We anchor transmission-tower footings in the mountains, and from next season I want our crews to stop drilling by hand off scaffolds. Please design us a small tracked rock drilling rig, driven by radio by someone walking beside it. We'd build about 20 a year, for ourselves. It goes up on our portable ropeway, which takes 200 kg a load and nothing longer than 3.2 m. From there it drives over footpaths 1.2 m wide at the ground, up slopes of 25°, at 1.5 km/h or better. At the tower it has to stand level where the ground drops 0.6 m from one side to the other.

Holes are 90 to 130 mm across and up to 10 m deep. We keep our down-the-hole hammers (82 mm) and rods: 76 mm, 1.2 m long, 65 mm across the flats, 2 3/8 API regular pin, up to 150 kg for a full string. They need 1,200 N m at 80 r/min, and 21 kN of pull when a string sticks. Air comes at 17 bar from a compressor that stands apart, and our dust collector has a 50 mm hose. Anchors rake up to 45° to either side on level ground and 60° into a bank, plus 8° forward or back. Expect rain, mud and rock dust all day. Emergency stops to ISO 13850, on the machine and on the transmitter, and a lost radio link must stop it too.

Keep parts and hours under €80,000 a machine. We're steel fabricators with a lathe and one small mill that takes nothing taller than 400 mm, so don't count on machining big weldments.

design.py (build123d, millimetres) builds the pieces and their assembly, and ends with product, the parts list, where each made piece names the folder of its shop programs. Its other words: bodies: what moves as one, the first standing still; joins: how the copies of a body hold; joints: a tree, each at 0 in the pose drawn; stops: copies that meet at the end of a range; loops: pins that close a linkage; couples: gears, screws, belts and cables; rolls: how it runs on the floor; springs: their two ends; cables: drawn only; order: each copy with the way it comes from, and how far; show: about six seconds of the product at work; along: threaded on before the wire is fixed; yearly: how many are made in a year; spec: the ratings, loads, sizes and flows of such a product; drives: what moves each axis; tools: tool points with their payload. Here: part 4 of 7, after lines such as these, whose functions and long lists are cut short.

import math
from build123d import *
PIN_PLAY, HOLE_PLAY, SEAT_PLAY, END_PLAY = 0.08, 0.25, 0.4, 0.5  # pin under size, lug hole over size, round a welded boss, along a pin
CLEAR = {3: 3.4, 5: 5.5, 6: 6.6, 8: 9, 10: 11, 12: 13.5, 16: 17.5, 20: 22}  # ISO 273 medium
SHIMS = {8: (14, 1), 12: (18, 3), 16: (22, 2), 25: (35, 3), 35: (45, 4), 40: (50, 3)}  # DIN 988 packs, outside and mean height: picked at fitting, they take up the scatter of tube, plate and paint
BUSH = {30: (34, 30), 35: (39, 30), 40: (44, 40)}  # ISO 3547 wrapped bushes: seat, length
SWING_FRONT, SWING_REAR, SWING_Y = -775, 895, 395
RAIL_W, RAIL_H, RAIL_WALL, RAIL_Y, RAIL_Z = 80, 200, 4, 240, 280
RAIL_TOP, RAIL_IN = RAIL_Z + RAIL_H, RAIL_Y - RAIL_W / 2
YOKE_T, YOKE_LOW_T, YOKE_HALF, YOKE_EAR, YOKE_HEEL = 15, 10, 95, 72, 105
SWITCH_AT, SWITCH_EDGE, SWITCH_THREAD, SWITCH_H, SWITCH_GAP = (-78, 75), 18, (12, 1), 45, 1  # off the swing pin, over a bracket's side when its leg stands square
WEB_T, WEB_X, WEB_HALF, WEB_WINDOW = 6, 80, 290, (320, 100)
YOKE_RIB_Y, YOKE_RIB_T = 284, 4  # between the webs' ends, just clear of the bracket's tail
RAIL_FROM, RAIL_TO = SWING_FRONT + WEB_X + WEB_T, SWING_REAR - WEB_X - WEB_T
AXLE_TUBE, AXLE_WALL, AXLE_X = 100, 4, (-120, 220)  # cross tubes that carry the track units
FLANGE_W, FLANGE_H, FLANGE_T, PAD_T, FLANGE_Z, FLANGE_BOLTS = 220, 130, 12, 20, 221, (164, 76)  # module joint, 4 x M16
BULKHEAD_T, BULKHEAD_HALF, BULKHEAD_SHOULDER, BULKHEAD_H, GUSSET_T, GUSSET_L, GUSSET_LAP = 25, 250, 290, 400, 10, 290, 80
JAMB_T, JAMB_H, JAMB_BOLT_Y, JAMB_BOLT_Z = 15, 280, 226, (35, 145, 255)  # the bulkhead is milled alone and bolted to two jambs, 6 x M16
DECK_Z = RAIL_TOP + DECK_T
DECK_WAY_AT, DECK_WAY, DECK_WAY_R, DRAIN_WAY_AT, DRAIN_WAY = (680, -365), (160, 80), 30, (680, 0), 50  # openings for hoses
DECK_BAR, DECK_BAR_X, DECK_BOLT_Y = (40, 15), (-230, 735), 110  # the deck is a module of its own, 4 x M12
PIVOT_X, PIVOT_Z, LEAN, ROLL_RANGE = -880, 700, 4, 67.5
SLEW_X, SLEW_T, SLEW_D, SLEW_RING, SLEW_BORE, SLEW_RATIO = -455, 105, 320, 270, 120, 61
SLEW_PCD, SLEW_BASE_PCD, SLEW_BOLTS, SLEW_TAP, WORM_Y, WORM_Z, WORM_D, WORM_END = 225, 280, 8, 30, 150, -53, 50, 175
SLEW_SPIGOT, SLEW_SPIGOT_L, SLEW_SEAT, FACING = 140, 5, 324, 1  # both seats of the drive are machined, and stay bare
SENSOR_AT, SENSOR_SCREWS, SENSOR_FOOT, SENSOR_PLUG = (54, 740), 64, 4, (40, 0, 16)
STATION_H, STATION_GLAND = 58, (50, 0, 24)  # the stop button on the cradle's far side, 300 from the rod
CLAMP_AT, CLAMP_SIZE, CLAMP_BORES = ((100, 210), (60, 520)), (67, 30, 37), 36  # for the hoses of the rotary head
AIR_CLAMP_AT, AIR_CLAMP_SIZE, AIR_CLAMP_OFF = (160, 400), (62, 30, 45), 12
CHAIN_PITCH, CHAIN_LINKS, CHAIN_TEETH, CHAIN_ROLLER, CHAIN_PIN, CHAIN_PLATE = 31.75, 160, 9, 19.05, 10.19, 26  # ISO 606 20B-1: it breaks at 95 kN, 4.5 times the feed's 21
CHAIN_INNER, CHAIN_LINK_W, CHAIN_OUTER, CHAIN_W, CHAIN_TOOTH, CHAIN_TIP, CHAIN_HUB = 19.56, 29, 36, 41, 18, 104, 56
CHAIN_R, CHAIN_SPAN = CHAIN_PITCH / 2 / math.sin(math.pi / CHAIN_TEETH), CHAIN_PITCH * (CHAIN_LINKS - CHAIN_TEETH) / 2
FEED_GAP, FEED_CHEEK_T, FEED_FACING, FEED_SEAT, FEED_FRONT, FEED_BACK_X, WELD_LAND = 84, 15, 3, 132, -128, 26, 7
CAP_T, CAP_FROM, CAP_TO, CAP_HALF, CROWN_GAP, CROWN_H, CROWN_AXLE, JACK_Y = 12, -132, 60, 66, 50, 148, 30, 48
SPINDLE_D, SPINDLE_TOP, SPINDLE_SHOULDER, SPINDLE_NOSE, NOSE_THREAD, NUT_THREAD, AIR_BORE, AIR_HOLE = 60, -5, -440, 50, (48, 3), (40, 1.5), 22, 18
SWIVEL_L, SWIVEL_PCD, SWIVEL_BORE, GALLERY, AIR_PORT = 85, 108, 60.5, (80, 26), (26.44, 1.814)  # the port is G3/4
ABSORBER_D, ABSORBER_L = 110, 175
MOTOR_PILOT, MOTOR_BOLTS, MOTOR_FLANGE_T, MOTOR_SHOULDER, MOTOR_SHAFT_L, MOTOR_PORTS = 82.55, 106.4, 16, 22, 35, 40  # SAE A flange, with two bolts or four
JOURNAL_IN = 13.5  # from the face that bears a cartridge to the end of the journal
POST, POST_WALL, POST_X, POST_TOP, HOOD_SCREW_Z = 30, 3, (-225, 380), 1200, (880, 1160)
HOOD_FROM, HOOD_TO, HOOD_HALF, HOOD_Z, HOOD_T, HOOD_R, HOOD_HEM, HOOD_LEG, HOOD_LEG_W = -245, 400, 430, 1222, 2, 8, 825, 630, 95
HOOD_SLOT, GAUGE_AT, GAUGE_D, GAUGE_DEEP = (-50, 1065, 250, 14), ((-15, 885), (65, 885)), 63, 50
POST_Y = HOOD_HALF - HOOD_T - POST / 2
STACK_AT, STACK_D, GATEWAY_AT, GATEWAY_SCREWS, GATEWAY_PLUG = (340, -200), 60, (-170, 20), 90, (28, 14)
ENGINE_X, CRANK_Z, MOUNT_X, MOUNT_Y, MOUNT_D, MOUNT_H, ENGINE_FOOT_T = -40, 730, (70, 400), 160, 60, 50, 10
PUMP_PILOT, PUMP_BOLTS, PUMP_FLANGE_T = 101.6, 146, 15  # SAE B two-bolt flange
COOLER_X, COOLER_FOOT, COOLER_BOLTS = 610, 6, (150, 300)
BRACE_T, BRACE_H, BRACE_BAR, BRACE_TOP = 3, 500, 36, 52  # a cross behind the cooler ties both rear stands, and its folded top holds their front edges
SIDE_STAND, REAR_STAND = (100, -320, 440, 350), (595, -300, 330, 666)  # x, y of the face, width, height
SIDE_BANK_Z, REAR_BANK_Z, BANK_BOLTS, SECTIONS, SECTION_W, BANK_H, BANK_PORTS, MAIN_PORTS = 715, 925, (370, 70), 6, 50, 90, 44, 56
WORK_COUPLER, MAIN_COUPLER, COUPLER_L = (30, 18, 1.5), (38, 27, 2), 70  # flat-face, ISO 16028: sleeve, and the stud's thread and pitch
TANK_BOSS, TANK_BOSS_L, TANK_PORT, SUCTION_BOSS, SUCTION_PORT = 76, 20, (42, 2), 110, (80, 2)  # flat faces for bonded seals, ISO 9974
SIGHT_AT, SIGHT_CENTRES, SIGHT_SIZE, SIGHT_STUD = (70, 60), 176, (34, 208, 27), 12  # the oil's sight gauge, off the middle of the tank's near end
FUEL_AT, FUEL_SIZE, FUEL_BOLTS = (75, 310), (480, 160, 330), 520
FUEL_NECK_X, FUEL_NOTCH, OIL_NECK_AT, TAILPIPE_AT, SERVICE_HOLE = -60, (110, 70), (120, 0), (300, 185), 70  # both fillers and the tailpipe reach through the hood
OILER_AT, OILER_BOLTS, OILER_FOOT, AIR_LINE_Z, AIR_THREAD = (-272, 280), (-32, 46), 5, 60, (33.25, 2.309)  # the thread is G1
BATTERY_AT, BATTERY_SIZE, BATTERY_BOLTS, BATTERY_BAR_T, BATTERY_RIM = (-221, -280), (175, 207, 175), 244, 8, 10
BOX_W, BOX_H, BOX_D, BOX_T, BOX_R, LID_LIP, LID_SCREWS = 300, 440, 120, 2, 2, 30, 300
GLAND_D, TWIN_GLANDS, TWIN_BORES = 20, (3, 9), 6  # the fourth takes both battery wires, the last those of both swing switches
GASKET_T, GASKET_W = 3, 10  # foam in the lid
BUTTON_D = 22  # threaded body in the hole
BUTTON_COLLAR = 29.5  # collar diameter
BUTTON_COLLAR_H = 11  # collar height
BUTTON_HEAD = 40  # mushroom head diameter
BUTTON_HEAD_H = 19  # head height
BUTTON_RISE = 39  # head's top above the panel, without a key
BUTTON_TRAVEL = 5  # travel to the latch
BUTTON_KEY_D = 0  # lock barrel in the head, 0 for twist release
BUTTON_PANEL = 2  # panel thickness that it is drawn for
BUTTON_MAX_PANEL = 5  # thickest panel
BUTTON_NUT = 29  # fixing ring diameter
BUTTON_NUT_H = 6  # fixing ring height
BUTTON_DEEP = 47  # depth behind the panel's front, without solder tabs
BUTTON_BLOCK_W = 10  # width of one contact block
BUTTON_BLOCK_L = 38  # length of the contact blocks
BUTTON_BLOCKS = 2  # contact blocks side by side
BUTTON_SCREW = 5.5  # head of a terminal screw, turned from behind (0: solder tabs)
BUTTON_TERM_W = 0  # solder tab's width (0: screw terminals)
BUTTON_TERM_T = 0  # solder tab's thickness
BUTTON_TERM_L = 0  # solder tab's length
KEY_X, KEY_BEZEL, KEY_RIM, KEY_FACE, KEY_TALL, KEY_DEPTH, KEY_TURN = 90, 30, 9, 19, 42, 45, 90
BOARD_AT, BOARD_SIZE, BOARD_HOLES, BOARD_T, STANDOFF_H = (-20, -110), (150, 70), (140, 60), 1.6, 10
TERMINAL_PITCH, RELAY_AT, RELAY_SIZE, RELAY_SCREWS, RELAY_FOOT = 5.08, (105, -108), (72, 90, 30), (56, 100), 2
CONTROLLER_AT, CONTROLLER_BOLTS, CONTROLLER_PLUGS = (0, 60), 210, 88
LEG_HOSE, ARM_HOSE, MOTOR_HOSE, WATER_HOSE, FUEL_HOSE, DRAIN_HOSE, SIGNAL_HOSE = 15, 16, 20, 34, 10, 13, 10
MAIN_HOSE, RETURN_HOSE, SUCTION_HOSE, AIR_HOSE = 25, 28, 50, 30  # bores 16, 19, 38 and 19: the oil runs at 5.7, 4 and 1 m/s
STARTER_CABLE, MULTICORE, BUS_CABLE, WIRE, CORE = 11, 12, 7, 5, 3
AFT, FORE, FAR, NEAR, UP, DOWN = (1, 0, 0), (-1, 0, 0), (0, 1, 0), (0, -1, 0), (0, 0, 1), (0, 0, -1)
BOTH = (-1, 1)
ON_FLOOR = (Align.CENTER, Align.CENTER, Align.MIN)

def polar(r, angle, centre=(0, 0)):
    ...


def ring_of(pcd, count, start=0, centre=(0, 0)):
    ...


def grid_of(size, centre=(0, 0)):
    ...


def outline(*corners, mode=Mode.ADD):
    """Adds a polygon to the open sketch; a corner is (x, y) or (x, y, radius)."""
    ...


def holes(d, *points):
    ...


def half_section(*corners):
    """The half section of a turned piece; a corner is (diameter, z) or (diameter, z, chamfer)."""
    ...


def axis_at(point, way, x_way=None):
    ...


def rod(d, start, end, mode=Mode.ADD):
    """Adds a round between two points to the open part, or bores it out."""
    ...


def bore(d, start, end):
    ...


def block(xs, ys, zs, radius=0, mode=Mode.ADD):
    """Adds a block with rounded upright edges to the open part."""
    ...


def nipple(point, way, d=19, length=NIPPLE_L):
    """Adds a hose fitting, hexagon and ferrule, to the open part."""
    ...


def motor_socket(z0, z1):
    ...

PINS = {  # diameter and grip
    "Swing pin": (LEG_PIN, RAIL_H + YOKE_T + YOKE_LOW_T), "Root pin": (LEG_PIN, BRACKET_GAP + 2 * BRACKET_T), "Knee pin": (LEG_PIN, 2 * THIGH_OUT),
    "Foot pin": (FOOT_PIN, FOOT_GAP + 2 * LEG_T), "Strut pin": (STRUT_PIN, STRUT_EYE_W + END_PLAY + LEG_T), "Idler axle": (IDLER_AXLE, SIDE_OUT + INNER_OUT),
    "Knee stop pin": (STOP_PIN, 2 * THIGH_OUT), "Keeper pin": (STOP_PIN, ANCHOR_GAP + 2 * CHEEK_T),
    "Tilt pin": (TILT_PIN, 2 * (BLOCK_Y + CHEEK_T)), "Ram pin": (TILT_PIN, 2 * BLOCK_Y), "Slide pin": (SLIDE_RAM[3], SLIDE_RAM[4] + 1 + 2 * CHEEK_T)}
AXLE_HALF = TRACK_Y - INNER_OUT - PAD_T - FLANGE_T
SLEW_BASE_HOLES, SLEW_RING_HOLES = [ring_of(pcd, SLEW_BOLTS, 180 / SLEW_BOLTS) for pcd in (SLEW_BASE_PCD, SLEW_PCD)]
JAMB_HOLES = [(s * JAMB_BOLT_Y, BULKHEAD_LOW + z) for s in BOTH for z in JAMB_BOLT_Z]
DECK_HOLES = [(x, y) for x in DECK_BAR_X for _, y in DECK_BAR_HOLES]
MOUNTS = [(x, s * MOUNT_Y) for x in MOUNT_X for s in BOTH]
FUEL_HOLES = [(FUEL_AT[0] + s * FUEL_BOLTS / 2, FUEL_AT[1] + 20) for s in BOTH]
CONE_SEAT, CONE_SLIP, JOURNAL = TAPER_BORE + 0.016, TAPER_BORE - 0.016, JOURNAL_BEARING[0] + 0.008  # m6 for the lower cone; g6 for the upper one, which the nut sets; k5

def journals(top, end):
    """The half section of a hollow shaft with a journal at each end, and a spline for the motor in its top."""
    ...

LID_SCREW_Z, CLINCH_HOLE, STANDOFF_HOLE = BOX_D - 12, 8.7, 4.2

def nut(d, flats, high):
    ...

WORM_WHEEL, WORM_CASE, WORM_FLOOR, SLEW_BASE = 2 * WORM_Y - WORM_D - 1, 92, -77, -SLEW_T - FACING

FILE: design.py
def make_slewing_ring():
    with BuildPart() as ring:
        revolve(half_section((SLEW_BORE, SLEW_SPIGOT_L), (SLEW_SPIGOT - 0.06, SLEW_SPIGOT_L, 1), (SLEW_SPIGOT - 0.06, 0), (SLEW_RING, 0, 1), (SLEW_RING, -6), (WORM_WHEEL, -6),
                             (WORM_WHEEL, WORM_FLOOR + 0.1), (SLEW_BORE, WORM_FLOOR + 0.1)), Axis.Z)
        for x, y in SLEW_RING_HOLES:
            bore(16, (x, y, 0), (x, y, -SLEW_TAP))
    return ring.part


def make_slewing_worm():
    """Drawn in the place of its motor, whose shaft it takes."""
    with BuildPart() as worm:
        rod(WORM_D, (0, 0, -MOTOR_SHOULDER), (0, 0, 30.1 - 2 * WORM_END))
        motor_socket(-MOTOR_SHOULDER - MOTOR_SHAFT_L - 3, 0)
    return worm.part


# ---------------------------------------------------------------- feed chain: the lower sprocket at the origin, the upper one on +x
def chain_pins():
    run, wrap, step = CHAIN_SPAN / CHAIN_PITCH, CHAIN_TEETH / 2, 360 / CHAIN_TEETH
    for k in range(CHAIN_LINKS):
        if k < run:
            yield Vector(k * CHAIN_PITCH, CHAIN_R)
        elif k < run + wrap:
            yield Vector(polar(CHAIN_R, 90 - (k - run) * step, (CHAIN_SPAN, 0)))
        elif k < 2 * run + wrap:
            yield Vector(CHAIN_SPAN - (k - run - wrap) * CHAIN_PITCH, -CHAIN_R)
        else:
            yield Vector(polar(CHAIN_R, -90 - (k - 2 * run - wrap) * step))


def chain_link(inside, outside, round_d, round_l):
    with BuildPart() as link:
        with BuildSketch(*[Plane.XY.offset(z) for z in (-outside / 2, inside / 2)]):
            SlotCenterToCenter(CHAIN_PITCH, CHAIN_PLATE)
        extrude(amount=(outside - inside) / 2)
        with GridLocations(CHAIN_PITCH, 0, 2, 1):
            Cylinder(round_d / 2, round_l)
    return link.part.solid()


def make_feed_chain():
    pins = list(chain_pins())
    links = chain_link(CHAIN_INNER, CHAIN_LINK_W, CHAIN_ROLLER, CHAIN_INNER), chain_link(CHAIN_LINK_W, CHAIN_OUTER, CHAIN_PIN, CHAIN_W)
    spots = [Location((p + q) / 2, (0, 0, math.degrees(math.atan2(q.Y - p.Y, q.X - p.X)))) for p, q in zip(pins, pins[1:] + pins[:1])]
    return Part(Compound([links[k % 2].moved(spot) for k, spot in enumerate(spots)]).wrapped)


def chain_teeth():
    """A gap lies on +x; the flanks are straight, at the largest seating angle of ISO 606."""
    seat = CHAIN_ROLLER / 2 + 0.1
    flank = math.radians(20 + 45 / CHAIN_TEETH)
    start = Vector(CHAIN_R - seat * math.sin(flank), seat * math.cos(flank))
    end = start + Vector(math.cos(flank), math.sin(flank)) * CHAIN_ROLLER
    with BuildSketch(mode=Mode.PRIVATE) as teeth:
        Circle(CHAIN_TIP / 2)
        with PolarLocations(0, CHAIN_TEETH):
            holes(2 * seat, (CHAIN_R, 0))
            outline((start.X, -start.Y), (end.X, -end.Y), (end.X, end.Y), (start.X, start.Y), mode=Mode.SUBTRACT)
    return teeth.sketch


FEED_FACE = FEED_GAP / 2 + FEED_CHEEK_T - FEED_FACING
FEED_HALF = FEED_FACE - JOURNAL_IN


def make_feed_sprocket():
    """Teeth and journals in one piece; the motor is at +z."""
    with BuildPart() as sprocket:
        extrude(chain_teeth(), CHAIN_TOOTH / 2, both=True)
        bore(JOURNAL, (0, 0, -CHAIN_TOOTH), (0, 0, CHAIN_TOOTH))
        revolve(journals(FEED_HALF, -FEED_HALF), Axis.Z)
        motor_socket(-FEED_HALF, FEED_HALF)
    return sprocket.part


def make_crown_sprocket():
    end = CROWN_GAP / 2 - END_PLAY
    with BuildPart() as sprocket:
        extrude(chain_teeth(), CHAIN_TOOTH / 2, both=True)
        rod(CHAIN_HUB, (0, 0, -end), (0, 0, end))
        bore(BUSH[CROWN_AXLE][0], (0, 0, -end), (0, 0, end))
    return sprocket.part


def make_shock_absorber():
    """The spindle's nose is screwed into its top; its lower end is a 2 3/8 API regular box for the rods."""
    with BuildPart() as sub:
        revolve(half_section((NOSE_THREAD[0], 0, 1), (ABSORBER_D - 8, 0, 3), (ABSORBER_D - 8, -14), (ABSORBER_D, -14, 1), (ABSORBER_D, -ABSORBER_L, 3), (68, -ABSORBER_L), (48, 80 - ABSORBER_L), (AIR_BORE, 80 - ABSORBER_L),
                             (AIR_BORE, -SPINDLE_NOSE - 4), (NOSE_THREAD[0], -SPINDLE_NOSE - 4)), Axis.Z)
        for s in BOTH:  # spanner flats
            block((-40, 40), sorted((s * 50, s * 60)), (-110, -60), mode=Mode.SUBTRACT)
    return sub.part


AIR_TAIL = (50, 0, 36)


def make_air_coupling():
    """A swivel elbow, to which the air hose is crimped."""
    bend = (0, 0, AIR_TAIL[2])
    with BuildPart() as coupling:
        rod(AIR_PORT[0], (0, 0, -16), (0, 0, 1))
        nipple((0, 0, 0), UP, 29, 30)
        block((-18, 18), (-18, 18), (AIR_TAIL[2] - 18, AIR_TAIL[2] + 18), 6)
        rod(34, bend, AIR_TAIL)
        bore(19, (0, 0, -16), (0, 0, AIR_TAIL[2] + 10))
        bore(18.5, bend, AIR_TAIL)
    return coupling.part


# ---------------------------------------------------------------- power pack units
ENGINE_FOOT = DECK_Z + MOUNT_H - CRANK_Z
STACK_TOP, FAN_Z, SHROUD_D = HOOD_Z + 60, 150, 370
STARTER_STUD, EARTH_STUD, ENGINE_PLUG, FUEL_NIPPLE = (245, -202, 30), (0, -135, -50), (310, 145, 180), 24
FUEL_INLET, FUEL_SPILL = (200, 115, 60), (160, 115, 60)
WATER_NECKS = [(470, 30, 365), (495, 80, -65)]

def make_engine():
    """The origin is on the crankshaft, in the face that takes the pump."""
    stack, filler, tailpipe = [(x - ENGINE_X, y) for x, y in (STACK_AT, OIL_NECK_AT, TAILPIPE_AT)]
    roof = HOOD_Z - CRANK_Z
    with BuildPart() as engine:
        rod(320, (12, 0, 0), (80, 0, 0))  # flywheel housing
        rod(190, (0, 0, 0), (12, 0, 0))
        block((80, 470), (-115, 115), (-90, 120), 25)  # crankcase
        block((130, 420), (-90, 90), (-185, -90), 30)  # sump
        block((90, 460), (-85, 85), (120, 250), 30)
        block((85, 465), (-95, 95), (250, 330), 15)  # head
        block((100, 420), (-62, 62), (330, 385), 30)  # rocker cover
        rod(36, (*filler, 385), (*filler, roof))
        rod(50, (*filler, roof - 10), (*filler, roof + 10))  # oil cap
        for x in (85, 459):  # lifting eyes
            block((x, x + 6), (-22, 22), (330, 390))
            bore(26, (x, 0, 368), (x + 6, 0, 368))
        for x, y in MOUNTS:
            s = y // MOUNT_Y
            block((x - ENGINE_X - 30, x - ENGINE_X + 30), sorted((s * 100, y + s * 30)), (ENGINE_FOOT, ENGINE_FOOT + ENGINE_FOOT_T))
            block((x - ENGINE_X - 30, x - ENGINE_X + 30), sorted((s * 100, s * 112)), (ENGINE_FOOT, -60))
            bore(CLEAR[10], (x - ENGINE_X, y, ENGINE_FOOT), (x - ENGINE_X, y, ENGINE_FOOT + ENGINE_FOOT_T))
        rod(80, (60, -150, 20), (265, -150, 20))  # starter
        rod(10, Vector(STARTER_STUD) + Vector(0, 30, 0), STARTER_STUD)
        rod(10, EARTH_STUD, Vector(EARTH_STUD) + Vector(20, 0, 0))
        rod(120, (370, -140, 190), (480, -140, 190))  # alternator
        rod(76, (330, -110, 30), (330, -205, 30))  # oil filter
        block((150, 330), (80, 130), (130, 230), 10)  # injection pump
        rod(26, Vector(ENGINE_PLUG) - Vector(0, 20, 0), ENGINE_PLUG)
        for point in (FUEL_INLET, FUEL_SPILL):
            nipple(point, FAR, 12, FUEL_NIPPLE)
        rod(140, (130, stack[1], 375), (stack[0] + 45, stack[1], 375))  # air cleaner
        rod(55, (200, stack[1], 350), (200, -80, 295))
        rod(STACK_D, (*stack, 375), (*stack, STACK_TOP - CRANK_Z))
        rod(130, (90, 185, 320), (400, 185, 320))  # silencer
        rod(50, (250, 80, 285), (250, 185, 320))
        rod(42, (*tailpipe, 320), (*tailpipe, roof + 22))
        rod(48, (*tailpipe, roof + 22), (*tailpipe, roof + 25))  # rain flap
        block((80, 410), (140, 268), (238, 240))  # heat shield, under the silencer and beside it
        block((80, 410), (266, 268), (238, 390))
        for x in (130, 360):
            block((x - 10, x + 10), (175, 195), (238, 260))
        rod(130, (470, 0, 0), (495, 0, 0))  # crank pulley
        rod(90, (455, 0, FAN_Z), (540, 0, FAN_Z))  # water pump and fan
        with Locations(*[Pos(528, 0, FAN_Z) * Rot(60 * k, 0, 0) * Pos(0, 0, 100) * Rot(0, 0, 20) for k in range(6)]):
            Box(3, 65, 130)
        with BuildSketch(Plane.YZ.offset(500)):  # finger guard, up to the cooler's shroud
            with Locations((0, FAN_Z)):
                Circle(SHROUD_D / 2)
                with PolarLocations(125, 36):
                    SlotOverall(100, 8, mode=Mode.SUBTRACT)
        extrude(amount=2)
        with BuildSketch(Plane.YZ.offset(500)):
            with Locations((0, FAN_Z)):
                Circle(SHROUD_D / 2)
                Circle(SHROUD_D / 2 - 2, mode=Mode.SUBTRACT)
        extrude(amount=30)
        for x, y, z in WATER_NECKS:
            rod(WATER_HOSE, (400, y, z), (x, y, z))
        bore(PUMP_PILOT, (0, 0, 0), (12, 0, 0))
        bore(22.3, (0, 0, 0), (45, 0, 0))
        for s in BOTH:
            bore(12, (0, s * PUMP_BOLTS / 2, 0), (25, s * PUMP_BOLTS / 2, 0))
    return engine.part


def make_rain_cap():
    with BuildPart() as cap:
        revolve(half_section((STACK_D, -30), (STACK_D + 10, -30), (STACK_D + 10, -14), (135, -4), (135, 18), (90, 32), (0, 34), (0, 0), (STACK_D, 0)), Axis.Z)
    return cap.part


PUMP_SUCTION, PUMP_OUTLETS, PUMP_TAP = (62, 10, 110), [(0, 70, 110), (0, 70, 170)], (32, 70, 140)
PUMP_SIGNAL, PUMP_DRAIN = (30, -82, 170), (-62, 30, 110)


def make_pump():
    with BuildPart() as pump:
        with BuildSketch():
            SlotCenterToCenter(PUMP_BOLTS, 30)
            Circle(62)
            holes(CLEAR[12], *[(s * PUMP_BOLTS / 2, 0) for s in BOTH])
        extrude(amount=PUMP_FLANGE_T)
        rod(PUMP_PILOT - 0.05, (0, 0, -9), (0, 0, 0))
        rod(22.2, (0, 0, -41), (0, 0, 0))  # 13-tooth spline
        rod(108, (0, 0, 0), (0, 0, 60))
        block((-62, 62), (-65, 70), (60, 205), 22)
        block((-30, 30), (-100, -60), (90, 190), 6)  # load-sensing regulator
        nipple(PUMP_SUCTION, AFT, 54)
        nipple(PUMP_SIGNAL, AFT, 13)
        nipple(PUMP_DRAIN, FORE, 16)
        for point in PUMP_OUTLETS:
            nipple(point, FAR, 24)
    return pump.part


COOLER_HALF, COOLER_LOW, COOLER_TOP = 235, 140, 680
COOLER_INLETS, COOLER_OUTLET, COOLER_NECK = [(-50, -195, COOLER_LOW + 35), (0, -200, COOLER_TOP + 45)], (25, 180, COOLER_TOP + 45), 70


def make_cooler():
    """Radiator and oil cooler in one frame, with the fan's shroud; the origin is on the deck."""
    fan = CRANK_Z + FAN_Z - DECK_Z
    with BuildPart() as cooler:
        block((-50, 50), (-COOLER_HALF, COOLER_HALF), (COOLER_LOW, COOLER_TOP), 10)
        with Locations(*[(50, 0, z) for z in range(COOLER_LOW + 70, COOLER_TOP - 60, 30)]):
            Box(12, 2 * COOLER_HALF - 60, 14, mode=Mode.SUBTRACT)  # fins
        rod(SHROUD_D, (-115, 0, fan), (-50, 0, fan))
        bore(SHROUD_D - 8, (-115, 0, fan), (-50, 0, fan))
        rod(45, (0, 60, COOLER_TOP), (0, 60, COOLER_TOP + 22))
        for s in BOTH:
            y = s * COOLER_BOLTS[1] / 2
            block((-COOLER_BOLTS[0] / 2 - 18, COOLER_BOLTS[0] / 2 + 18), (y - 22, y + 22), (0, COOLER_FOOT), 6)
            block((-40, 40), (y - 15, y + 15), (0, COOLER_LOW))
        for x, y in grid_of(COOLER_BOLTS):
            bore(CLEAR[10], (x, y, 0), (x, y, COOLER_FOOT))
        for y in (COOLER_INLETS[1][1] + 25, COOLER_OUTLET[1]):
            block((-25, 25), (y - 25, y + 25), (COOLER_TOP, COOLER_TOP + 68), 5)
        for point, way in zip((*COOLER_INLETS, COOLER_OUTLET), (FORE, NEAR, AFT)):
            nipple(point, way, 26)
        for _, y, z in WATER_NECKS:
            rod(WATER_HOSE, (-COOLER_NECK, y, z + CRANK_Z - DECK_Z), (0, y, z + CRANK_Z - DECK_Z))
    return cooler.part


SECTION_X = [SECTION_W * (k - (SECTIONS - 1) / 2) for k in range(SECTIONS)]
BANK_END, BANK_PLUG, PLUG_L = BANK_BOLTS[0] / 2 + 20, (BANK_BOLTS[0] / 2, 0, BANK_H), 25
BANK_SUPPLY = [(5 - BANK_BOLTS[0] / 2, s * MAIN_PORTS / 2, BANK_H) for s in BOTH]
BANK_SIGNAL = [(s * BANK_END, -35, BANK_H / 2) for s in BOTH]  # load pressure in and out


def bank_ports(large=None):
    """The ports of the work couplers and those of the main couplers; large is the section that takes the pump's whole flow."""
    work = [(x, s * BANK_PORTS / 2, BANK_H) for k, x in enumerate(SECTION_X) if k != large for s in BOTH]
    return work, BANK_SUPPLY + [(x, s * MAIN_PORTS / 2, BANK_H) for k, x in enumerate(SECTION_X) if k == large for s in BOTH]


def make_valve_bank(large=None):
    """Inlet block at -x with relief and dump valve, six proportional sections, and the end block with the plug for the coils."""
    with BuildPart() as section:
        block((1 - SECTION_W / 2, SECTION_W / 2 - 1), (-55, 55), (6, BANK_H), 4)
        rod(38, (0, -135, 45), (0, 135, 45))  # coils
        for s in BOTH:
            block((-13, 13), sorted((s * 88, s * 116)), (55, 88), 3)
    with BuildPart() as bank:
        for s in BOTH:
            block(sorted((s * SECTIONS * SECTION_W / 2, s * BANK_END)), (-60, 60), (0, BANK_H), 6)
        for point, way in zip(BANK_SIGNAL, (FORE, AFT)):
            nipple(point, way, 13)
        block((-BANK_END + 10, BANK_END - 10), (-45, 45), (10, BANK_H - 10))
        rod(26, BANK_PLUG, (*BANK_PLUG[:2], BANK_H + PLUG_L))
        with Locations(*[(x, 0, 0) for x in SECTION_X]):
            add(section.part)
        for x, y in grid_of(BANK_BOLTS):
            bore(10, (x, y, 0), (x, y, 18))
        for size, points in zip((WORK_COUPLER, MAIN_COUPLER), bank_ports(large)):
            for x, y, z in points:
                bore(size[1], (x, y, z), (x, y, z - 16))
    return bank.part


def coupler(size):
    """Both halves, as they are coupled."""
    d, stud, _ = size
    with BuildPart() as part:
        nipple((0, 0, 0), UP, d - 6, COUPLER_L / 2)
        revolve(half_section((0, -12), (stud, -12), (stud, 18), (d, 18, 2), (d, 44, 2), (d - 8, 44), (d - 8, COUPLER_L), (0, COUPLER_L)), Axis.Z)
    return part.part


def make_work_coupler():
    return coupler(WORK_COUPLER)


def make_main_coupler():
    return coupler(MAIN_COUPLER)


def tank_plug():
    """Adds the thread and hexagon of what is screwed into a tank boss to the open part."""
    rod(TANK_PORT[0], (0, 0, -16), (0, 0, 0))
    with BuildSketch(mode=Mode.PRIVATE) as hexagon:
        RegularPolygon(27.5, 6, major_radius=False)
    extrude(hexagon.sketch, 12)


def make_sight_gauge():
    """Its seals lie on z = 0, round two hollow bolts."""
    wide, long, high = SIGHT_SIZE
    with BuildPart() as gauge:
        block((-wide / 2, wide / 2), (-long / 2, long / 2), (0, high), 12)
        block((-7, 7), (20 - SIGHT_CENTRES / 2, SIGHT_CENTRES / 2 - 20), (high - 3, high), 6, Mode.SUBTRACT)  # window
        for y in (-SIGHT_CENTRES / 2, SIGHT_CENTRES / 2):
            rod(12, (0, y, -SIGHT_STUD), (0, y, 0))
            nipple((0, y, high), UP, 14, 8)
    return gauge.part


def make_filler_cap():
    with BuildPart() as cap:
        tank_plug()
        revolve(half_section((0, 12), (72, 12, 2), (72, 48, 8), (0, 48)), Axis.Z)
    return cap.part


STRAINER_HEX, SUCTION_THREAD, SUCTION_TAIL = 22, (47.8, 2.309), (160, 0, 48)  # the thread is G1 1/2


def make_suction_strainer():
    """It is screwed out downward, behind the frame."""
    with BuildPart() as strainer:
        with BuildSketch():
            RegularPolygon(48, 6, major_radius=False)
        extrude(amount=STRAINER_HEX)
        rod(SUCTION_PORT[0], (0, 0, -18), (0, 0, 0))
        rod(74, (0, 0, -230), (0, 0, 0))  # pleated mesh, 1,000 cm2
        bore(SUCTION_THREAD[0], (0, 0, 0), (0, 0, STRAINER_HEX))
    return strainer.part


def make_suction_valve():
    """Drawn open, as it is locked for work."""
    z = SUCTION_TAIL[2]
    with BuildPart() as valve:
        rod(SUCTION_THREAD[0], (0, 0, -18), (0, 0, 0))
        nipple((0, 0, 0), UP, 48, 30)
        block((-30, 30), (-30, 30), (z - 28, z + 30), 14)
        rod(54, (0, 0, z), SUCTION_TAIL)
        rod(72, (50, 0, z), (115, 0, z))
        rod(20, (82, 0, z), (82, -48, z))
        block((-50, 94), (-52, -47), (z - 11, z + 11))  # lever
    return valve.part


DRAIN_INLETS = [(20, y, 45) for y in (-24, 0, 24)]


def make_drain_block():
    """Three inlets for leak oil, and below them the plug that empties the tank."""
    with BuildPart() as unit:
        tank_plug()
        block((-20, 20), (-38, 38), (12, 62), 4)
        for point in DRAIN_INLETS:
            nipple(point, AFT, 15)
        nipple((0, 0, 62), UP, 18, 14)
    return unit.part


FILTER_INLET = (-30, 0, 62)


def make_return_filter():
    with BuildPart() as unit:
        tank_plug()
        block((-30, 30), (-42, 42), (12, 100), 10)
        rod(94, (30, 0, 62), (200, 0, 62))
        nipple(FILTER_INLET, FORE, 30)
    return unit.part


FUEL_OUTLET, FUEL_RETURN = (150, -FUEL_SIZE[1] / 2, 40), (-60, -FUEL_SIZE[1] / 2, 295)


def make_fuel_tank():
    x, y = FUEL_SIZE[0] / 2, FUEL_SIZE[1] / 2
    with BuildPart() as tank:
        Box(*FUEL_SIZE, align=ON_FLOOR)
        fillet(tank.edges().filter_by(lambda e: e.center().Z > 1), 20)
        block((-x - 36, x + 36), (-10, 50), (0, 6), 6)
        neck = [Vector(FUEL_NECK_X - FUEL_AT[0], *polar(r, 45, (y - 35, FUEL_SIZE[2] - 50))) for r in (0, 145, 170)]
        rod(54, neck[0], neck[1])
        rod(70, neck[1], neck[2])  # its cap, outside the hood
        for point in (FUEL_OUTLET, FUEL_RETURN):
            nipple(point, NEAR, 12, FUEL_NIPPLE)
        for hole_x, hole_y in FUEL_HOLES:
            bore(CLEAR[10], (hole_x - FUEL_AT[0], hole_y - FUEL_AT[1], 0), (hole_x - FUEL_AT[0], hole_y - FUEL_AT[1], 6))
    return tank.part


OILER_INLET, OILER_OUTLET, AIR_VALVE_PLUG = (0, 50, AIR_LINE_Z), (-42, 0, AIR_LINE_Z), (-20, 88, 40)


def make_hammer_oiler():
    """The air carries its oil to the hammer."""
    with BuildPart() as oiler:
        block((-45, 45), (-45, 62), (0, OILER_FOOT), 8)
        block((-42, 42), (-36, 36), (0, 95), 16)
        rod(90, (0, 0, 95), (0, 0, 290))
        nipple((0, 0, 290), UP, 26, 20)  # filler
        rod(46, (0, 0, AIR_LINE_Z), OILER_INLET)
        nipple(OILER_OUTLET, FORE, 34)
        bore(AIR_THREAD[0], OILER_INLET, Vector(OILER_INLET) - Vector(0, 20, 0))
        for s in BOTH:
            bore(CLEAR[8], (s * OILER_BOLTS[0], OILER_BOLTS[1], 0), (s * OILER_BOLTS[0], OILER_BOLTS[1], OILER_FOOT))
    return oiler.part


def make_air_valve():
    """The compressor's hose is coupled to its top, and its whip check goes round the hood's post; +y is up on the deck."""
    with BuildPart() as valve:
        rod(AIR_THREAD[0], (0, 0, -17), (0, 0, 0))
        block((-24, 24), (-24, 40), (0, 80), 8)
        block((-20, 20), (40, 105), (18, 62), 4)  # coil
        nipple((0, 0, 80), UP, 32, 30)
        rod(46, (0, 0, 104), (0, 0, 120))
        bore(22, (0, 0, 85), (0, 0, 120))
    return valve.part


BATTERY_POLES, POLE_H = [(55, s * 75, BATTERY_SIZE[2]) for s in BOTH], 18


def make_battery():
    with BuildPart() as battery:
        block(*[(-v / 2, v / 2) for v in BATTERY_SIZE[:2]], (0, BATTERY_SIZE[2]), 8)
        for x, y, z in BATTERY_POLES:
            rod(18, (x, y, z), (x, y, z + POLE_H))
    return battery.part


POLE_CAP, POLE_TAP = POLE_H + 4, 26


def make_pole_clamp():
    """The starter cable ends over the pole, and the thin wire on the lug at +x."""
    with BuildPart() as clamp:
        block((-16, POLE_TAP + 12), (-14, 14), (0, POLE_CAP), 6)
        bore(18, (0, 0, 0), (0, 0, POLE_H))
    return clamp.part


def make_gauge_case():
    with BuildPart() as case:
        revolve(half_section((0, 3), (58, 3), (58, 4), (54, 4), (54, 7), (78, 7, 3), (78, 0), (GAUGE_D, 0), (GAUGE_D, -30), (14, -30), (14, -GAUGE_DEEP), (0, -GAUGE_DEEP)), Axis.Z)
    return case.part


def make_gauge_dial():
    with BuildPart() as dial:
        with BuildSketch(Plane.XY.offset(3)):
            Circle(29)
            with PolarLocations(22, 11, -45, 270, endpoint=True):
                Rectangle(6, 1.2, mode=Mode.SUBTRACT)
            with Locations(Location((-6, -6), 45)):
                Rectangle(24, 2, mode=Mode.SUBTRACT)
        extrude(amount=1)
    return dial.part


def make_gateway():
    with BuildPart() as unit:
        block((-35, 35), (-GATEWAY_SCREWS / 2 - 14, GATEWAY_SCREWS / 2 + 14), (0, 5), 8)
        rod(56, (0, 0, 5), (0, 0, 62))
        rod(GATEWAY_PLUG[0], (0, 0, -GATEWAY_PLUG[1]), (0, 0, 0))  # its plug reaches through the hood
        block((-48, 48), (-48, 48), (62, 175), 14)
        fillet(unit.faces().sort_by(Axis.Z)[-1].edges(), 10)
        for s in BOTH:
            bore(CLEAR[8], (0, s * GATEWAY_SCREWS / 2, 0), (0, s * GATEWAY_SCREWS / 2, 5))
    return unit.part


def make_level_sensor():
    with BuildPart() as sensor:
        block((-22, 22), (-SENSOR_SCREWS / 2 - 8, SENSOR_SCREWS / 2 + 8), (0, SENSOR_FOOT), 6)
        block((-22, 22), (-23, 23), (SENSOR_FOOT, 28), 5)
        rod(14, (0, *SENSOR_PLUG[1:]), SENSOR_PLUG)
        for s in BOTH:
            bore(CLEAR[6], (0, s * SENSOR_SCREWS / 2, 0), (0, s * SENSOR_SCREWS / 2, SENSOR_FOOT))
    return sensor.part


def make_swing_switch():
    """With its lock nut, which bears on z = 0; the plug is on top."""
    with BuildPart() as switch:
        rod(SWITCH_THREAD[0], (0, 0, SWITCH_GAP - YOKE_T), (0, 0, SWITCH_H))
        with BuildSketch():
            RegularPolygon(8.5, 6, major_radius=False)
        extrude(amount=4)
        rod(15, (0, 0, SWITCH_H - 20), (0, 0, SWITCH_H))
    return switch.part


def make_hose_clamp():
    with BuildPart() as clamp:
        block(*[(-v / 2, v / 2) for v in CLAMP_SIZE[:2]], (0, CLAMP_SIZE[2]), 3)
        bore(CLEAR[8], (0, 0, 0), (0, 0, CLAMP_SIZE[2]))
        for s in BOTH:
            bore(MAIN_HOSE, *[(s * CLAMP_BORES / 2, k * CLAMP_SIZE[1], CLAMP_SIZE[2] / 2) for k in BOTH])
    return clamp.part


def make_air_hose_clamp():
    """The origin is on its bolt."""
    long, wide, high = AIR_CLAMP_SIZE
    with BuildPart() as clamp:
        block((AIR_CLAMP_OFF - long, AIR_CLAMP_OFF), (-wide / 2, wide / 2), (0, high), 3)
        bore(CLEAR[8], (0, 0, 0), (0, 0, high))
        bore(AIR_HOSE, *[(-AIR_HOSE + 2, k * wide, high / 2) for k in BOTH])
    return clamp.part


def make_controller():
    with BuildPart() as unit:
        block((-CONTROLLER_BOLTS / 2 - 12, CONTROLLER_BOLTS / 2 + 12), (-70, 70), (0, 5), 10)
        block((-88, 88), (-70, 70), (5, 48), 10)
        with GridLocations(20, 0, 8, 1), Locations((0, 10, 48)):
            Box(4, 100, 10)  # ribs
        block((-70, 70), (-CONTROLLER_PLUGS, -70), (12, 40), 3)  # its sealed plugs
        for s in BOTH:
            bore(CLEAR[8], (s * CONTROLLER_BOLTS / 2, 0, 0), (s * CONTROLLER_BOLTS / 2, 0, 5))
    return unit.part


def make_safety_relay():
    """Its spring terminals are in its top."""
    w, h, high = RELAY_SIZE
    with BuildPart() as relay:
        block((-w / 2, w / 2), (-RELAY_SCREWS[1] / 2 - 5, RELAY_SCREWS[1] / 2 + 5), (0, RELAY_FOOT), 3)
        block((-w / 2, w / 2), (-h / 2, h / 2), (0, high), 3)
        for x, y in grid_of(RELAY_SCREWS):
            bore(CLEAR[3], (x, y, 0), (x, y, RELAY_FOOT))
    return relay.part


def make_button_body():
    with BuildPart() as body:
        Cylinder(BUTTON_COLLAR / 2, BUTTON_COLLAR_H, align=(Align.CENTER, Align.CENTER, Align.MIN))
        fillet(body.edges().group_by(Axis.Z)[-1], 1.2)
        Cylinder(BUTTON_D / 2, BUTTON_MAX_PANEL + BUTTON_NUT_H + 2, rotation=(180, 0, 0), align=(Align.CENTER, Align.CENTER, Align.MIN))
        with Locations((0, 0, BUTTON_COLLAR_H)):
            Cylinder(0.41 * BUTTON_D + 0.15, 2 * BUTTON_TRAVEL + 2, mode=Mode.SUBTRACT)  # the head's stem slides here
    return body.part


def make_button_head():
    with BuildPart() as head:
        with Locations((0, 0, BUTTON_RISE - BUTTON_HEAD_H / 2)):
            Cylinder(BUTTON_HEAD / 2, BUTTON_HEAD_H)
        fillet(head.edges().group_by(Axis.Z)[-1], 0.5 * BUTTON_HEAD_H)
        fillet(head.edges().group_by(Axis.Z)[0], 1.5)
        with Locations((0, 0, BUTTON_COLLAR_H - 0.8)):
            Cylinder(0.41 * BUTTON_D, BUTTON_RISE - BUTTON_COLLAR_H - 2, align=(Align.CENTER, Align.CENTER, Align.MIN))
        if BUTTON_KEY_D:
            with Locations((0, 0, BUTTON_RISE - 1)):
                Cylinder(BUTTON_KEY_D / 2, 5, align=(Align.CENTER, Align.CENTER, Align.MIN))
            with Locations((0, 0, BUTTON_RISE + 4)):
                Box(2, 0.55 * BUTTON_KEY_D, 6, mode=Mode.SUBTRACT)  # keyway
        else:
            with BuildSketch(Plane.XY.offset(BUTTON_RISE)):  # arrows that show the way to turn
                for a in (0, 120, 240):
                    SlotArc(CenterArc((0, 0), 0.19 * BUTTON_HEAD, a, 60), 0.035 * BUTTON_HEAD)
                    with Locations(Location((0.19 * BUTTON_HEAD * math.cos(math.radians(a)), 0.19 * BUTTON_HEAD * math.sin(math.radians(a)), 0), (0, 0, a + 30))):
                        RegularPolygon(0.07 * BUTTON_HEAD, 3)
            extrude(amount=-0.7, mode=Mode.SUBTRACT)
    return head.part


def make_stop_station():
    """Its box holds the contacts; the head is the same as on the control box."""
    with BuildPart() as station:
        block((-22, 22), (-SENSOR_SCREWS / 2 - 8, SENSOR_SCREWS / 2 + 8), (0, SENSOR_FOOT), 6)
        block((-28, 28), (-25, 25), (0, STATION_H), 6)
        nipple((28, *STATION_GLAND[1:]), AFT, 16, STATION_GLAND[0] - 28)
        rod(BUTTON_COLLAR, (0, 0, STATION_H), (0, 0, STATION_H + BUTTON_COLLAR_H))
        bore(0.82 * BUTTON_D + 0.3, (0, 0, STATION_H + BUTTON_COLLAR_H - BUTTON_TRAVEL - 1), (0, 0, STATION_H + BUTTON_COLLAR_H))
        for s in BOTH:
            bore(CLEAR[6], (0, s * SENSOR_SCREWS / 2, 0), (0, s * SENSOR_SCREWS / 2, SENSOR_FOOT))
    return station.part


def make_button_nut():
    with BuildPart() as nut:
        with Locations((0, 0, -BUTTON_PANEL - BUTTON_NUT_H / 2)):
            Cylinder(BUTTON_NUT / 2, BUTTON_NUT_H)
            with PolarLocations(BUTTON_NUT / 2, 12):
                Cylinder(0.05 * BUTTON_NUT, BUTTON_NUT_H, mode=Mode.SUBTRACT)
            Cylinder(BUTTON_D / 2, BUTTON_NUT_H, mode=Mode.SUBTRACT)
    return nut.part


def make_button_contacts():
    top = -BUTTON_MAX_PANEL - BUTTON_NUT_H - 2
    with BuildPart() as contacts:
        with Locations((0, 0, top - 3)):
            Box(BUTTON_COLLAR, BUTTON_COLLAR, 6)  # coupling on the body's end
        fillet(contacts.edges().filter_by(Axis.Z), 2)
        with Locations((0, 0, (top - 6 - BUTTON_DEEP) / 2)):
            with GridLocations(BUTTON_BLOCK_W, 0, BUTTON_BLOCKS, 1):
                Box(BUTTON_BLOCK_W - 0.3, BUTTON_BLOCK_L, BUTTON_DEEP + top - 6)
        if BUTTON_SCREW:
            with GridLocations(BUTTON_BLOCK_W, BUTTON_BLOCK_L, BUTTON_BLOCKS, 2):
                with Locations((0, 0, 8 - BUTTON_DEEP)):
                    Box(4.5, 12, 4.5, mode=Mode.SUBTRACT)  # the wire goes in at the block's end
            with GridLocations(BUTTON_BLOCK_W, BUTTON_BLOCK_L - 10, BUTTON_BLOCKS, 2):
                with Locations((0, 0, -BUTTON_DEEP)):
                    Cylinder(BUTTON_SCREW / 2 + 0.5, 6, mode=Mode.SUBTRACT)
                with Locations((0, 0, 2.2 - BUTTON_DEEP)):
                    Cylinder(BUTTON_SCREW / 2, 2.4)  # terminal screw, sunk
                with Locations((0, 0, 1 - BUTTON_DEEP)):
                    Box(BUTTON_SCREW, 1, 1.6, mode=Mode.SUBTRACT)
        else:
            with Locations((0, 0, -BUTTON_DEEP - BUTTON_TERM_L / 2)):
                with GridLocations(BUTTON_BLOCK_W, BUTTON_BLOCK_L - 1.6 * BUTTON_TERM_W, BUTTON_BLOCKS, 2):
                    Box(BUTTON_TERM_W, BUTTON_TERM_T, BUTTON_TERM_L)
    return contacts.part


def make_key_head():
    with BuildPart() as head:
        revolve(half_section((0, 2), (KEY_FACE + 0.3, 2), (KEY_FACE + 0.3, KEY_RIM), (KEY_BEZEL, KEY_RIM, 1.5), (KEY_BEZEL, 0), (BUTTON_D, 0), (BUTTON_D, -16), (16, -16), (16, -2), (0, -2)), Axis.Z)
        block((-1.5, 1.5), (10.3, 12.7), (-1.6, 0))  # lug for the hole's notch
    return head.part


def make_key_nut():
    with BuildPart() as ring:
        with BuildSketch(Plane.XY.offset(-BOX_T)):
            Circle(14.3)
            holes(BUTTON_D, (0, 0))
            holes(2.4, *ring_of(29.2, 12))
        extrude(amount=-5)
    return ring.part


def make_key_lock():
    with BuildPart() as lock:
        revolve(half_section((0, 2), (KEY_FACE, 2), (KEY_FACE, KEY_RIM + 1.5, 0.6), (0, KEY_RIM + 1.5)), Axis.Z)
        block((-1, 1), (-4, 4), (KEY_RIM, KEY_TALL - 12))
        with BuildSketch(Plane.YZ):
            with Locations((0, KEY_TALL - 10)):
                RectangleRounded(24, 20, 7)
            holes(5, (0, KEY_TALL - 5))
        extrude(amount=1, both=True)
    return lock.part


KEY_ENTRIES = [(0, s * 20, 8 - KEY_DEPTH) for s in BOTH]


def make_key_contacts():
    with BuildPart() as contacts:
        block((-15, 15), (-17, 17), (-20, -12))
        bore(BUTTON_D + 0.1, (0, 0, -16), (0, 0, -12))
        block((-4.9, 4.9), (-20, 20), (-KEY_DEPTH, -20))
        for _, y, _ in KEY_ENTRIES:
            bore(6.6, (0, 0.75 * y, -KEY_DEPTH), (0, 0.75 * y, 2 - KEY_DEPTH))  # terminal screw, sunk
        with Locations(*KEY_ENTRIES):
            Box(5, 8, 5, mode=Mode.SUBTRACT)
    return contacts.part


def make_lid_gasket():
    """Drawn before the box's rim squeezes it."""
    with BuildPart() as gasket:
        with BuildSketch():
            Rectangle(BOX_W, BOX_H + 1)
            Rectangle(BOX_W - 2 * GASKET_W, BOX_H - 2 * GASKET_W, mode=Mode.SUBTRACT)
        extrude(amount=GASKET_T)
    return gasket.part


def gland_body(d, *bores):
    with BuildPart() as part:
        rod(GLAND_D, (0, 0, -9), (0, 0, 0))
        nipple((0, 0, 0), UP, 21, 27)
        for x in bores:
            bore(d, (x, 0, -9), (x, 0, 27))
    return part.part


def make_gland():
    return gland_body(13, 0)


def make_twin_gland():
    return gland_body(WIRE, *[s * TWIN_BORES / 2 for s in BOTH])


def make_gland_nut():
    return nut(GLAND_D, GLAND_D + 6, 5)


def make_clinch_nut():
    with BuildPart() as part:
        revolve(half_section((6, -0.9), (CLINCH_HOLE, -0.9), (CLINCH_HOLE, 0), (11, 0), (11, 4), (6, 4)), Axis.Z)
    return part.part


def make_standoff():
    with BuildPart() as part:
        revolve(half_section((3, 0), (STANDOFF_HOLE, 0), (STANDOFF_HOLE, STANDOFF_H), (3, STANDOFF_H)), Axis.Z)
    return part.part


# ---------------------------------------------------------------- how it goes together
places, bodies = {}, {"frame": []}
joins, joints, stops, loops, couples, drives, springs = [], [], [], [], [], [], []


def back(way):
    return tuple(-v for v in way)


def upright(y0, y1, x=0, z=0):
    """The place of a plate that stands along x, between y0 and y1."""
    return axis_at((x, max(y0, y1), z), NEAR, AFT)


def crosswise(x, z):
    """The place of a plate that stands across x, from the height z up."""
    return axis_at((x, 0, z), AFT, UP)


class Kit:
    """A sub-assembly: where it lies in the machine, the body that it moves with, and the steps that build it."""

    def __init__(self, name, at=Location(), body="frame"):
        self.name, self.at, self.body, self.steps = name, at, body, []

    def point(self, point):
        return list((self.at * Pos(*point)).position)

    def way(self, way):
        return [b - a for a, b in zip(self.point((0, 0, 0)), self.point(way))]

    def step(self, names, way, travel):
        self.steps.append({"put": names, "from": self.way(way), "travel": travel} if self.steps else {"put": names})

    def by_way_of(self, *moves):
        """The last step comes in round a corner; the moves lead from its place outward."""
        self.steps[-1] = {"put": self.steps[-1]["put"], "path": [self.way(move) for move in moves]}

    def copy(self, piece, at, body=None, **joined):
        places.setdefault(piece, []).append(self.at * at)
        name = f"{piece}-{len(places[piece])}"
        bodies.setdefault(body or self.body, []).append(name)
        for kind, others in joined.items():
            joins.extend([name, other, kind] for other in ([others] if isinstance(others, str) else others))
        return name

    def put(self, piece, at, way=UP, travel=100, body=None, **joined):
        name = self.copy(piece, at, body, **joined)
        self.step([name], way, travel)
        return name

    def eased(self, piece, at, **joined):
        """A rubber ring that is stretched or folded into its groove."""
        self.steps.append({"put": [self.copy(piece, at, **joined)], "in_place": "opened"})

    def unit(self, parts, way=UP, travel=100):
        """The parts of one bought unit, each (piece, place, body), go in together."""
        names = [self.copy(*part) for part in parts]
        self.step(names, way, travel)
        return names

    def screws(self, piece, points, way, travel=60, body=None, **joined):
        """Fasteners whose +z points along way, the side that they come from."""
        names = [self.copy(piece, axis_at(point, way), body, **joined) for point in points]
        self.step(names, way, travel)
        return names

    def bolted(self, bolt, d, points, way, grip, travel=60, path=None):
        """Bolts that come from way, with their lock nuts behind the grip."""
        self.screws(bolt, points, way, travel)
        if path:
            self.by_way_of(*path)
        self.screws(f"Lock nut M{d}", [Vector(p) - Vector(way) * grip for p in points], back(way), 30)

    def pin(self, piece, point, way, body=None, path=None):
        """A pin whose head bears at the point, with its shims and its circlip."""
        d, grip = PINS[piece]
        name = self.put(piece, axis_at(point, way), way, grip + 20, body)
        if path:
            self.by_way_of(*path)
        for ring, deep in ((f"Shim pack {d}", grip), (f"Circlip {d}", grip + SHIMS[d][1] + END_PLAY + 0.05)):
            self.put(ring, axis_at(Vector(point) - Vector(way) * deep, back(way)), back(way), 20, body)
        return name

    def bushed(self, boss, d, point, way, plate):
        """A boss that is welded into a plate from way; returns the step that presses its bush in, after painting."""
        at = axis_at(point, back(way))
        name = self.put(boss, at, way, 60, weld=plate)
        return lambda: self.put(f"Bush {d}", at, way, 60, press=name)

    def take(self, kit, way, travel):
        self.steps.append({"group": kit.name, "steps": kit.steps})
        self.steps.append({"put": ["@" + kit.name], **({"from": self.way(way), "travel": travel} if len(self.steps) > 1 else {})})

    def joint(self, name, kind, on, moves, point, way, **more):
        joints.append({"name": name, "type": kind, "on": on, "moves": moves, "at": self.point(point), "axis": self.way(way), **more})

    def lock_pin(self, name, piece, point, way, on):
        """A pin that is pulled before its joint is set by hand."""
        pull = LOCK_PINS[piece] + 10
        self.joint(name, "slide", on, name, point, way, range=[0, pull], comes_out=True)
        return self.put(piece, axis_at(point, way), way, pull, name), {name: pull}

    def strut(self, name, pieces, start, end, drawn, ends, way, travel, limits):
        """A cylinder or gas spring between two pins; drawn is its length as modelled, ends are the bodies of its pins."""
        run = Vector(end) - Vector(start)
        at = axis_at(start, (run.Z, 0, -run.X), run)
        names = self.unit([(pieces[0], at, name + " barrel"), (pieces[1], at * Pos(run.length - drawn, 0, 0), name + " rod")], way, travel)
        self.joint(name + " eye", "hinge", ends[0], name + " barrel", start, FAR)
        self.joint(name + " stroke", "slide", name + " barrel", name + " rod", end, run.normalized(), range=[v - run.length for v in limits])
        loops.append({"between": [name + " rod", ends[1]], "at": self.point(end), "axis": self.way(FAR)})
        return names


LOCK_PINS = {"Knee lock pin": 155, "Shin lock pin": 105}


def ram_angles(size, a, b):
    """The angle at a hinge between the two pins of a cylinder, at a and b from it, closed and open."""
    a, b = math.hypot(*a), math.hypot(*b)
    return [math.degrees(math.acos((a * a + b * b - length * length) / (2 * a * b))) for length in (size[5], size[5] + size[6])]


def slope(point):
    return math.degrees(math.atan2(point[1], point[0]))


def level_sensor(kit, at, way, screw):
    kit.put("Level sensor", at, way)
    kit.screws(screw, [tuple((at * Pos(0, s * SENSOR_SCREWS / 2, SENSOR_FOOT)).position) for s in BOTH], way, 30)


def stop_station(kit, name, point, way):
    at = axis_at(point, way, AFT)
    station = kit.unit([("Stop station", at, None), ("Station button", at * Pos(0, 0, STATION_H), name)], way, 60)
    kit.screws("Screw M6x12", [tuple((at * Pos(0, s * SENSOR_SCREWS / 2, SENSOR_FOOT)).position) for s in BOTH], way)
    kit.joint(name, "slide", kit.body, name, (at * Pos(0, 0, STATION_H + BUTTON_RISE)).position, back(way), range=[0, BUTTON_TRAVEL], holds_by=station)

def centre_frame():
    """All seams are MIG fillet welds."""
    kit = Kit("centre frame")
    rails = [kit.copy("Rail", axis_at((RAIL_FROM, s * RAIL_Y, RAIL_Z + RAIL_H / 2), AFT, FAR)) for s in BOTH]
    kit.step(rails, UP, 0)
    for x in AXLE_X:
        tube = kit.put("Axle tube", axis_at((x, -AXLE_HALF, RAIL_Z - AXLE_TUBE / 2), FAR, DOWN), DOWN, weld=rails)
        for s in BOTH:
            kit.put("Axle flange", upright(s * AXLE_HALF, s * (AXLE_HALF + FLANGE_T), x, FLANGE_Z), (0, s, 0), weld=tube)
    for x, s in ((SWING_FRONT, -1), (SWING_REAR, 1)):
        web = lambda out: axis_at((x + s * out - WEB_T / 2, 0, RAIL_Z + RAIL_H / 2), AFT, FAR)
        flat = lambda z: Pos(x, 0, z) * Rot(0, 0, 90 - 90 * s)
        inner = kit.put("Yoke web", web(-WEB_X - WEB_T / 2), (s, 0, 0), weld=rails)
        low = kit.put("Lower yoke plate", flat(RAIL_Z - YOKE_LOW_T), DOWN, weld=[inner, *rails])
        outer = kit.put("Yoke web", web(WEB_X + WEB_T / 2), (s, 0, 0), weld=low)
        ribs = [kit.put("Yoke rib", axis_at((x, k * YOKE_RIB_Y, RAIL_TOP), (0, -k, 0), DOWN), UP, RAIL_H, weld=[inner, outer, low]) for k in BOTH]
        kit.put("Upper yoke plate", flat(RAIL_TOP), UP, weld=[inner, outer, *ribs, *rails])
    face = SLEW_X + SLEW_T
    gussets = [kit.put("Bulkhead gusset", upright(s * RAIL_IN, s * (RAIL_IN - GUSSET_T), face, RAIL_TOP), UP, GUSSET_L + GUSSET_LAP, weld=rail) for s, rail in zip(BOTH, rails)]
    for s, rail, gusset in zip(BOTH, rails, gussets):
        kit.put("Bulkhead jamb", axis_at((face - JAMB_T * (s > 0), s * JAMB_BOLT_Y, RAIL_TOP), (s, 0, 0), (0, s, 0)), UP, JAMB_H, weld=[rail, gusset])
    for x in DECK_BAR_X:
        kit.put("Deck bar", Pos(x, 0, RAIL_TOP - DECK_BAR[1]), UP, weld=rails)
    kit.put("Bulkhead", axis_at((face, 0, PIVOT_Z), AFT, FAR), UP, BULKHEAD_H)
    kit.screws("Bolt M16x40", [(face - JAMB_T, y, PIVOT_Z + z) for y, z in JAMB_HOLES], FORE)
    return kit, gussets


def deck_module(rig):
    kit = Kit("deck set")
    deck = kit.put("Deck", axis_at((0, 0, DECK_Z), DOWN, AFT))
    for x in POST_X:
        for s in BOTH:
            kit.put("Post", Pos(x, s * POST_Y, DECK_Z), UP, weld=deck)
    kit.put("Battery frame", Pos(*BATTERY_AT, DECK_Z), UP, weld=deck)
    kit.put("Side stand", axis_at((*SIDE_STAND[:2], DECK_Z), FAR, UP), UP, weld=deck)
    x, y, wide, high = REAR_STAND
    stands = [kit.put("Rear stand", axis_at((x, -s * y, DECK_Z), (0, -s, 0), UP), UP, weld=deck) for s in BOTH]
    kit.put("Stand brace", axis_at((x + wide / 2 + BRACE_T, 0, DECK_Z + high + BRACE_T - BRACE_H / 2), FORE, NEAR), AFT, weld=stands)
    for piece, at in (("Edge trim", DECK_WAY_AT), ("Grommet", DRAIN_WAY_AT)):
        kit.eased(piece, Pos(*at, DECK_Z))
    rig.take(kit, UP, 500)
    rig.screws("Bolt M12x20", [(x, y, DECK_Z) for x, y in DECK_HOLES], UP, 40)
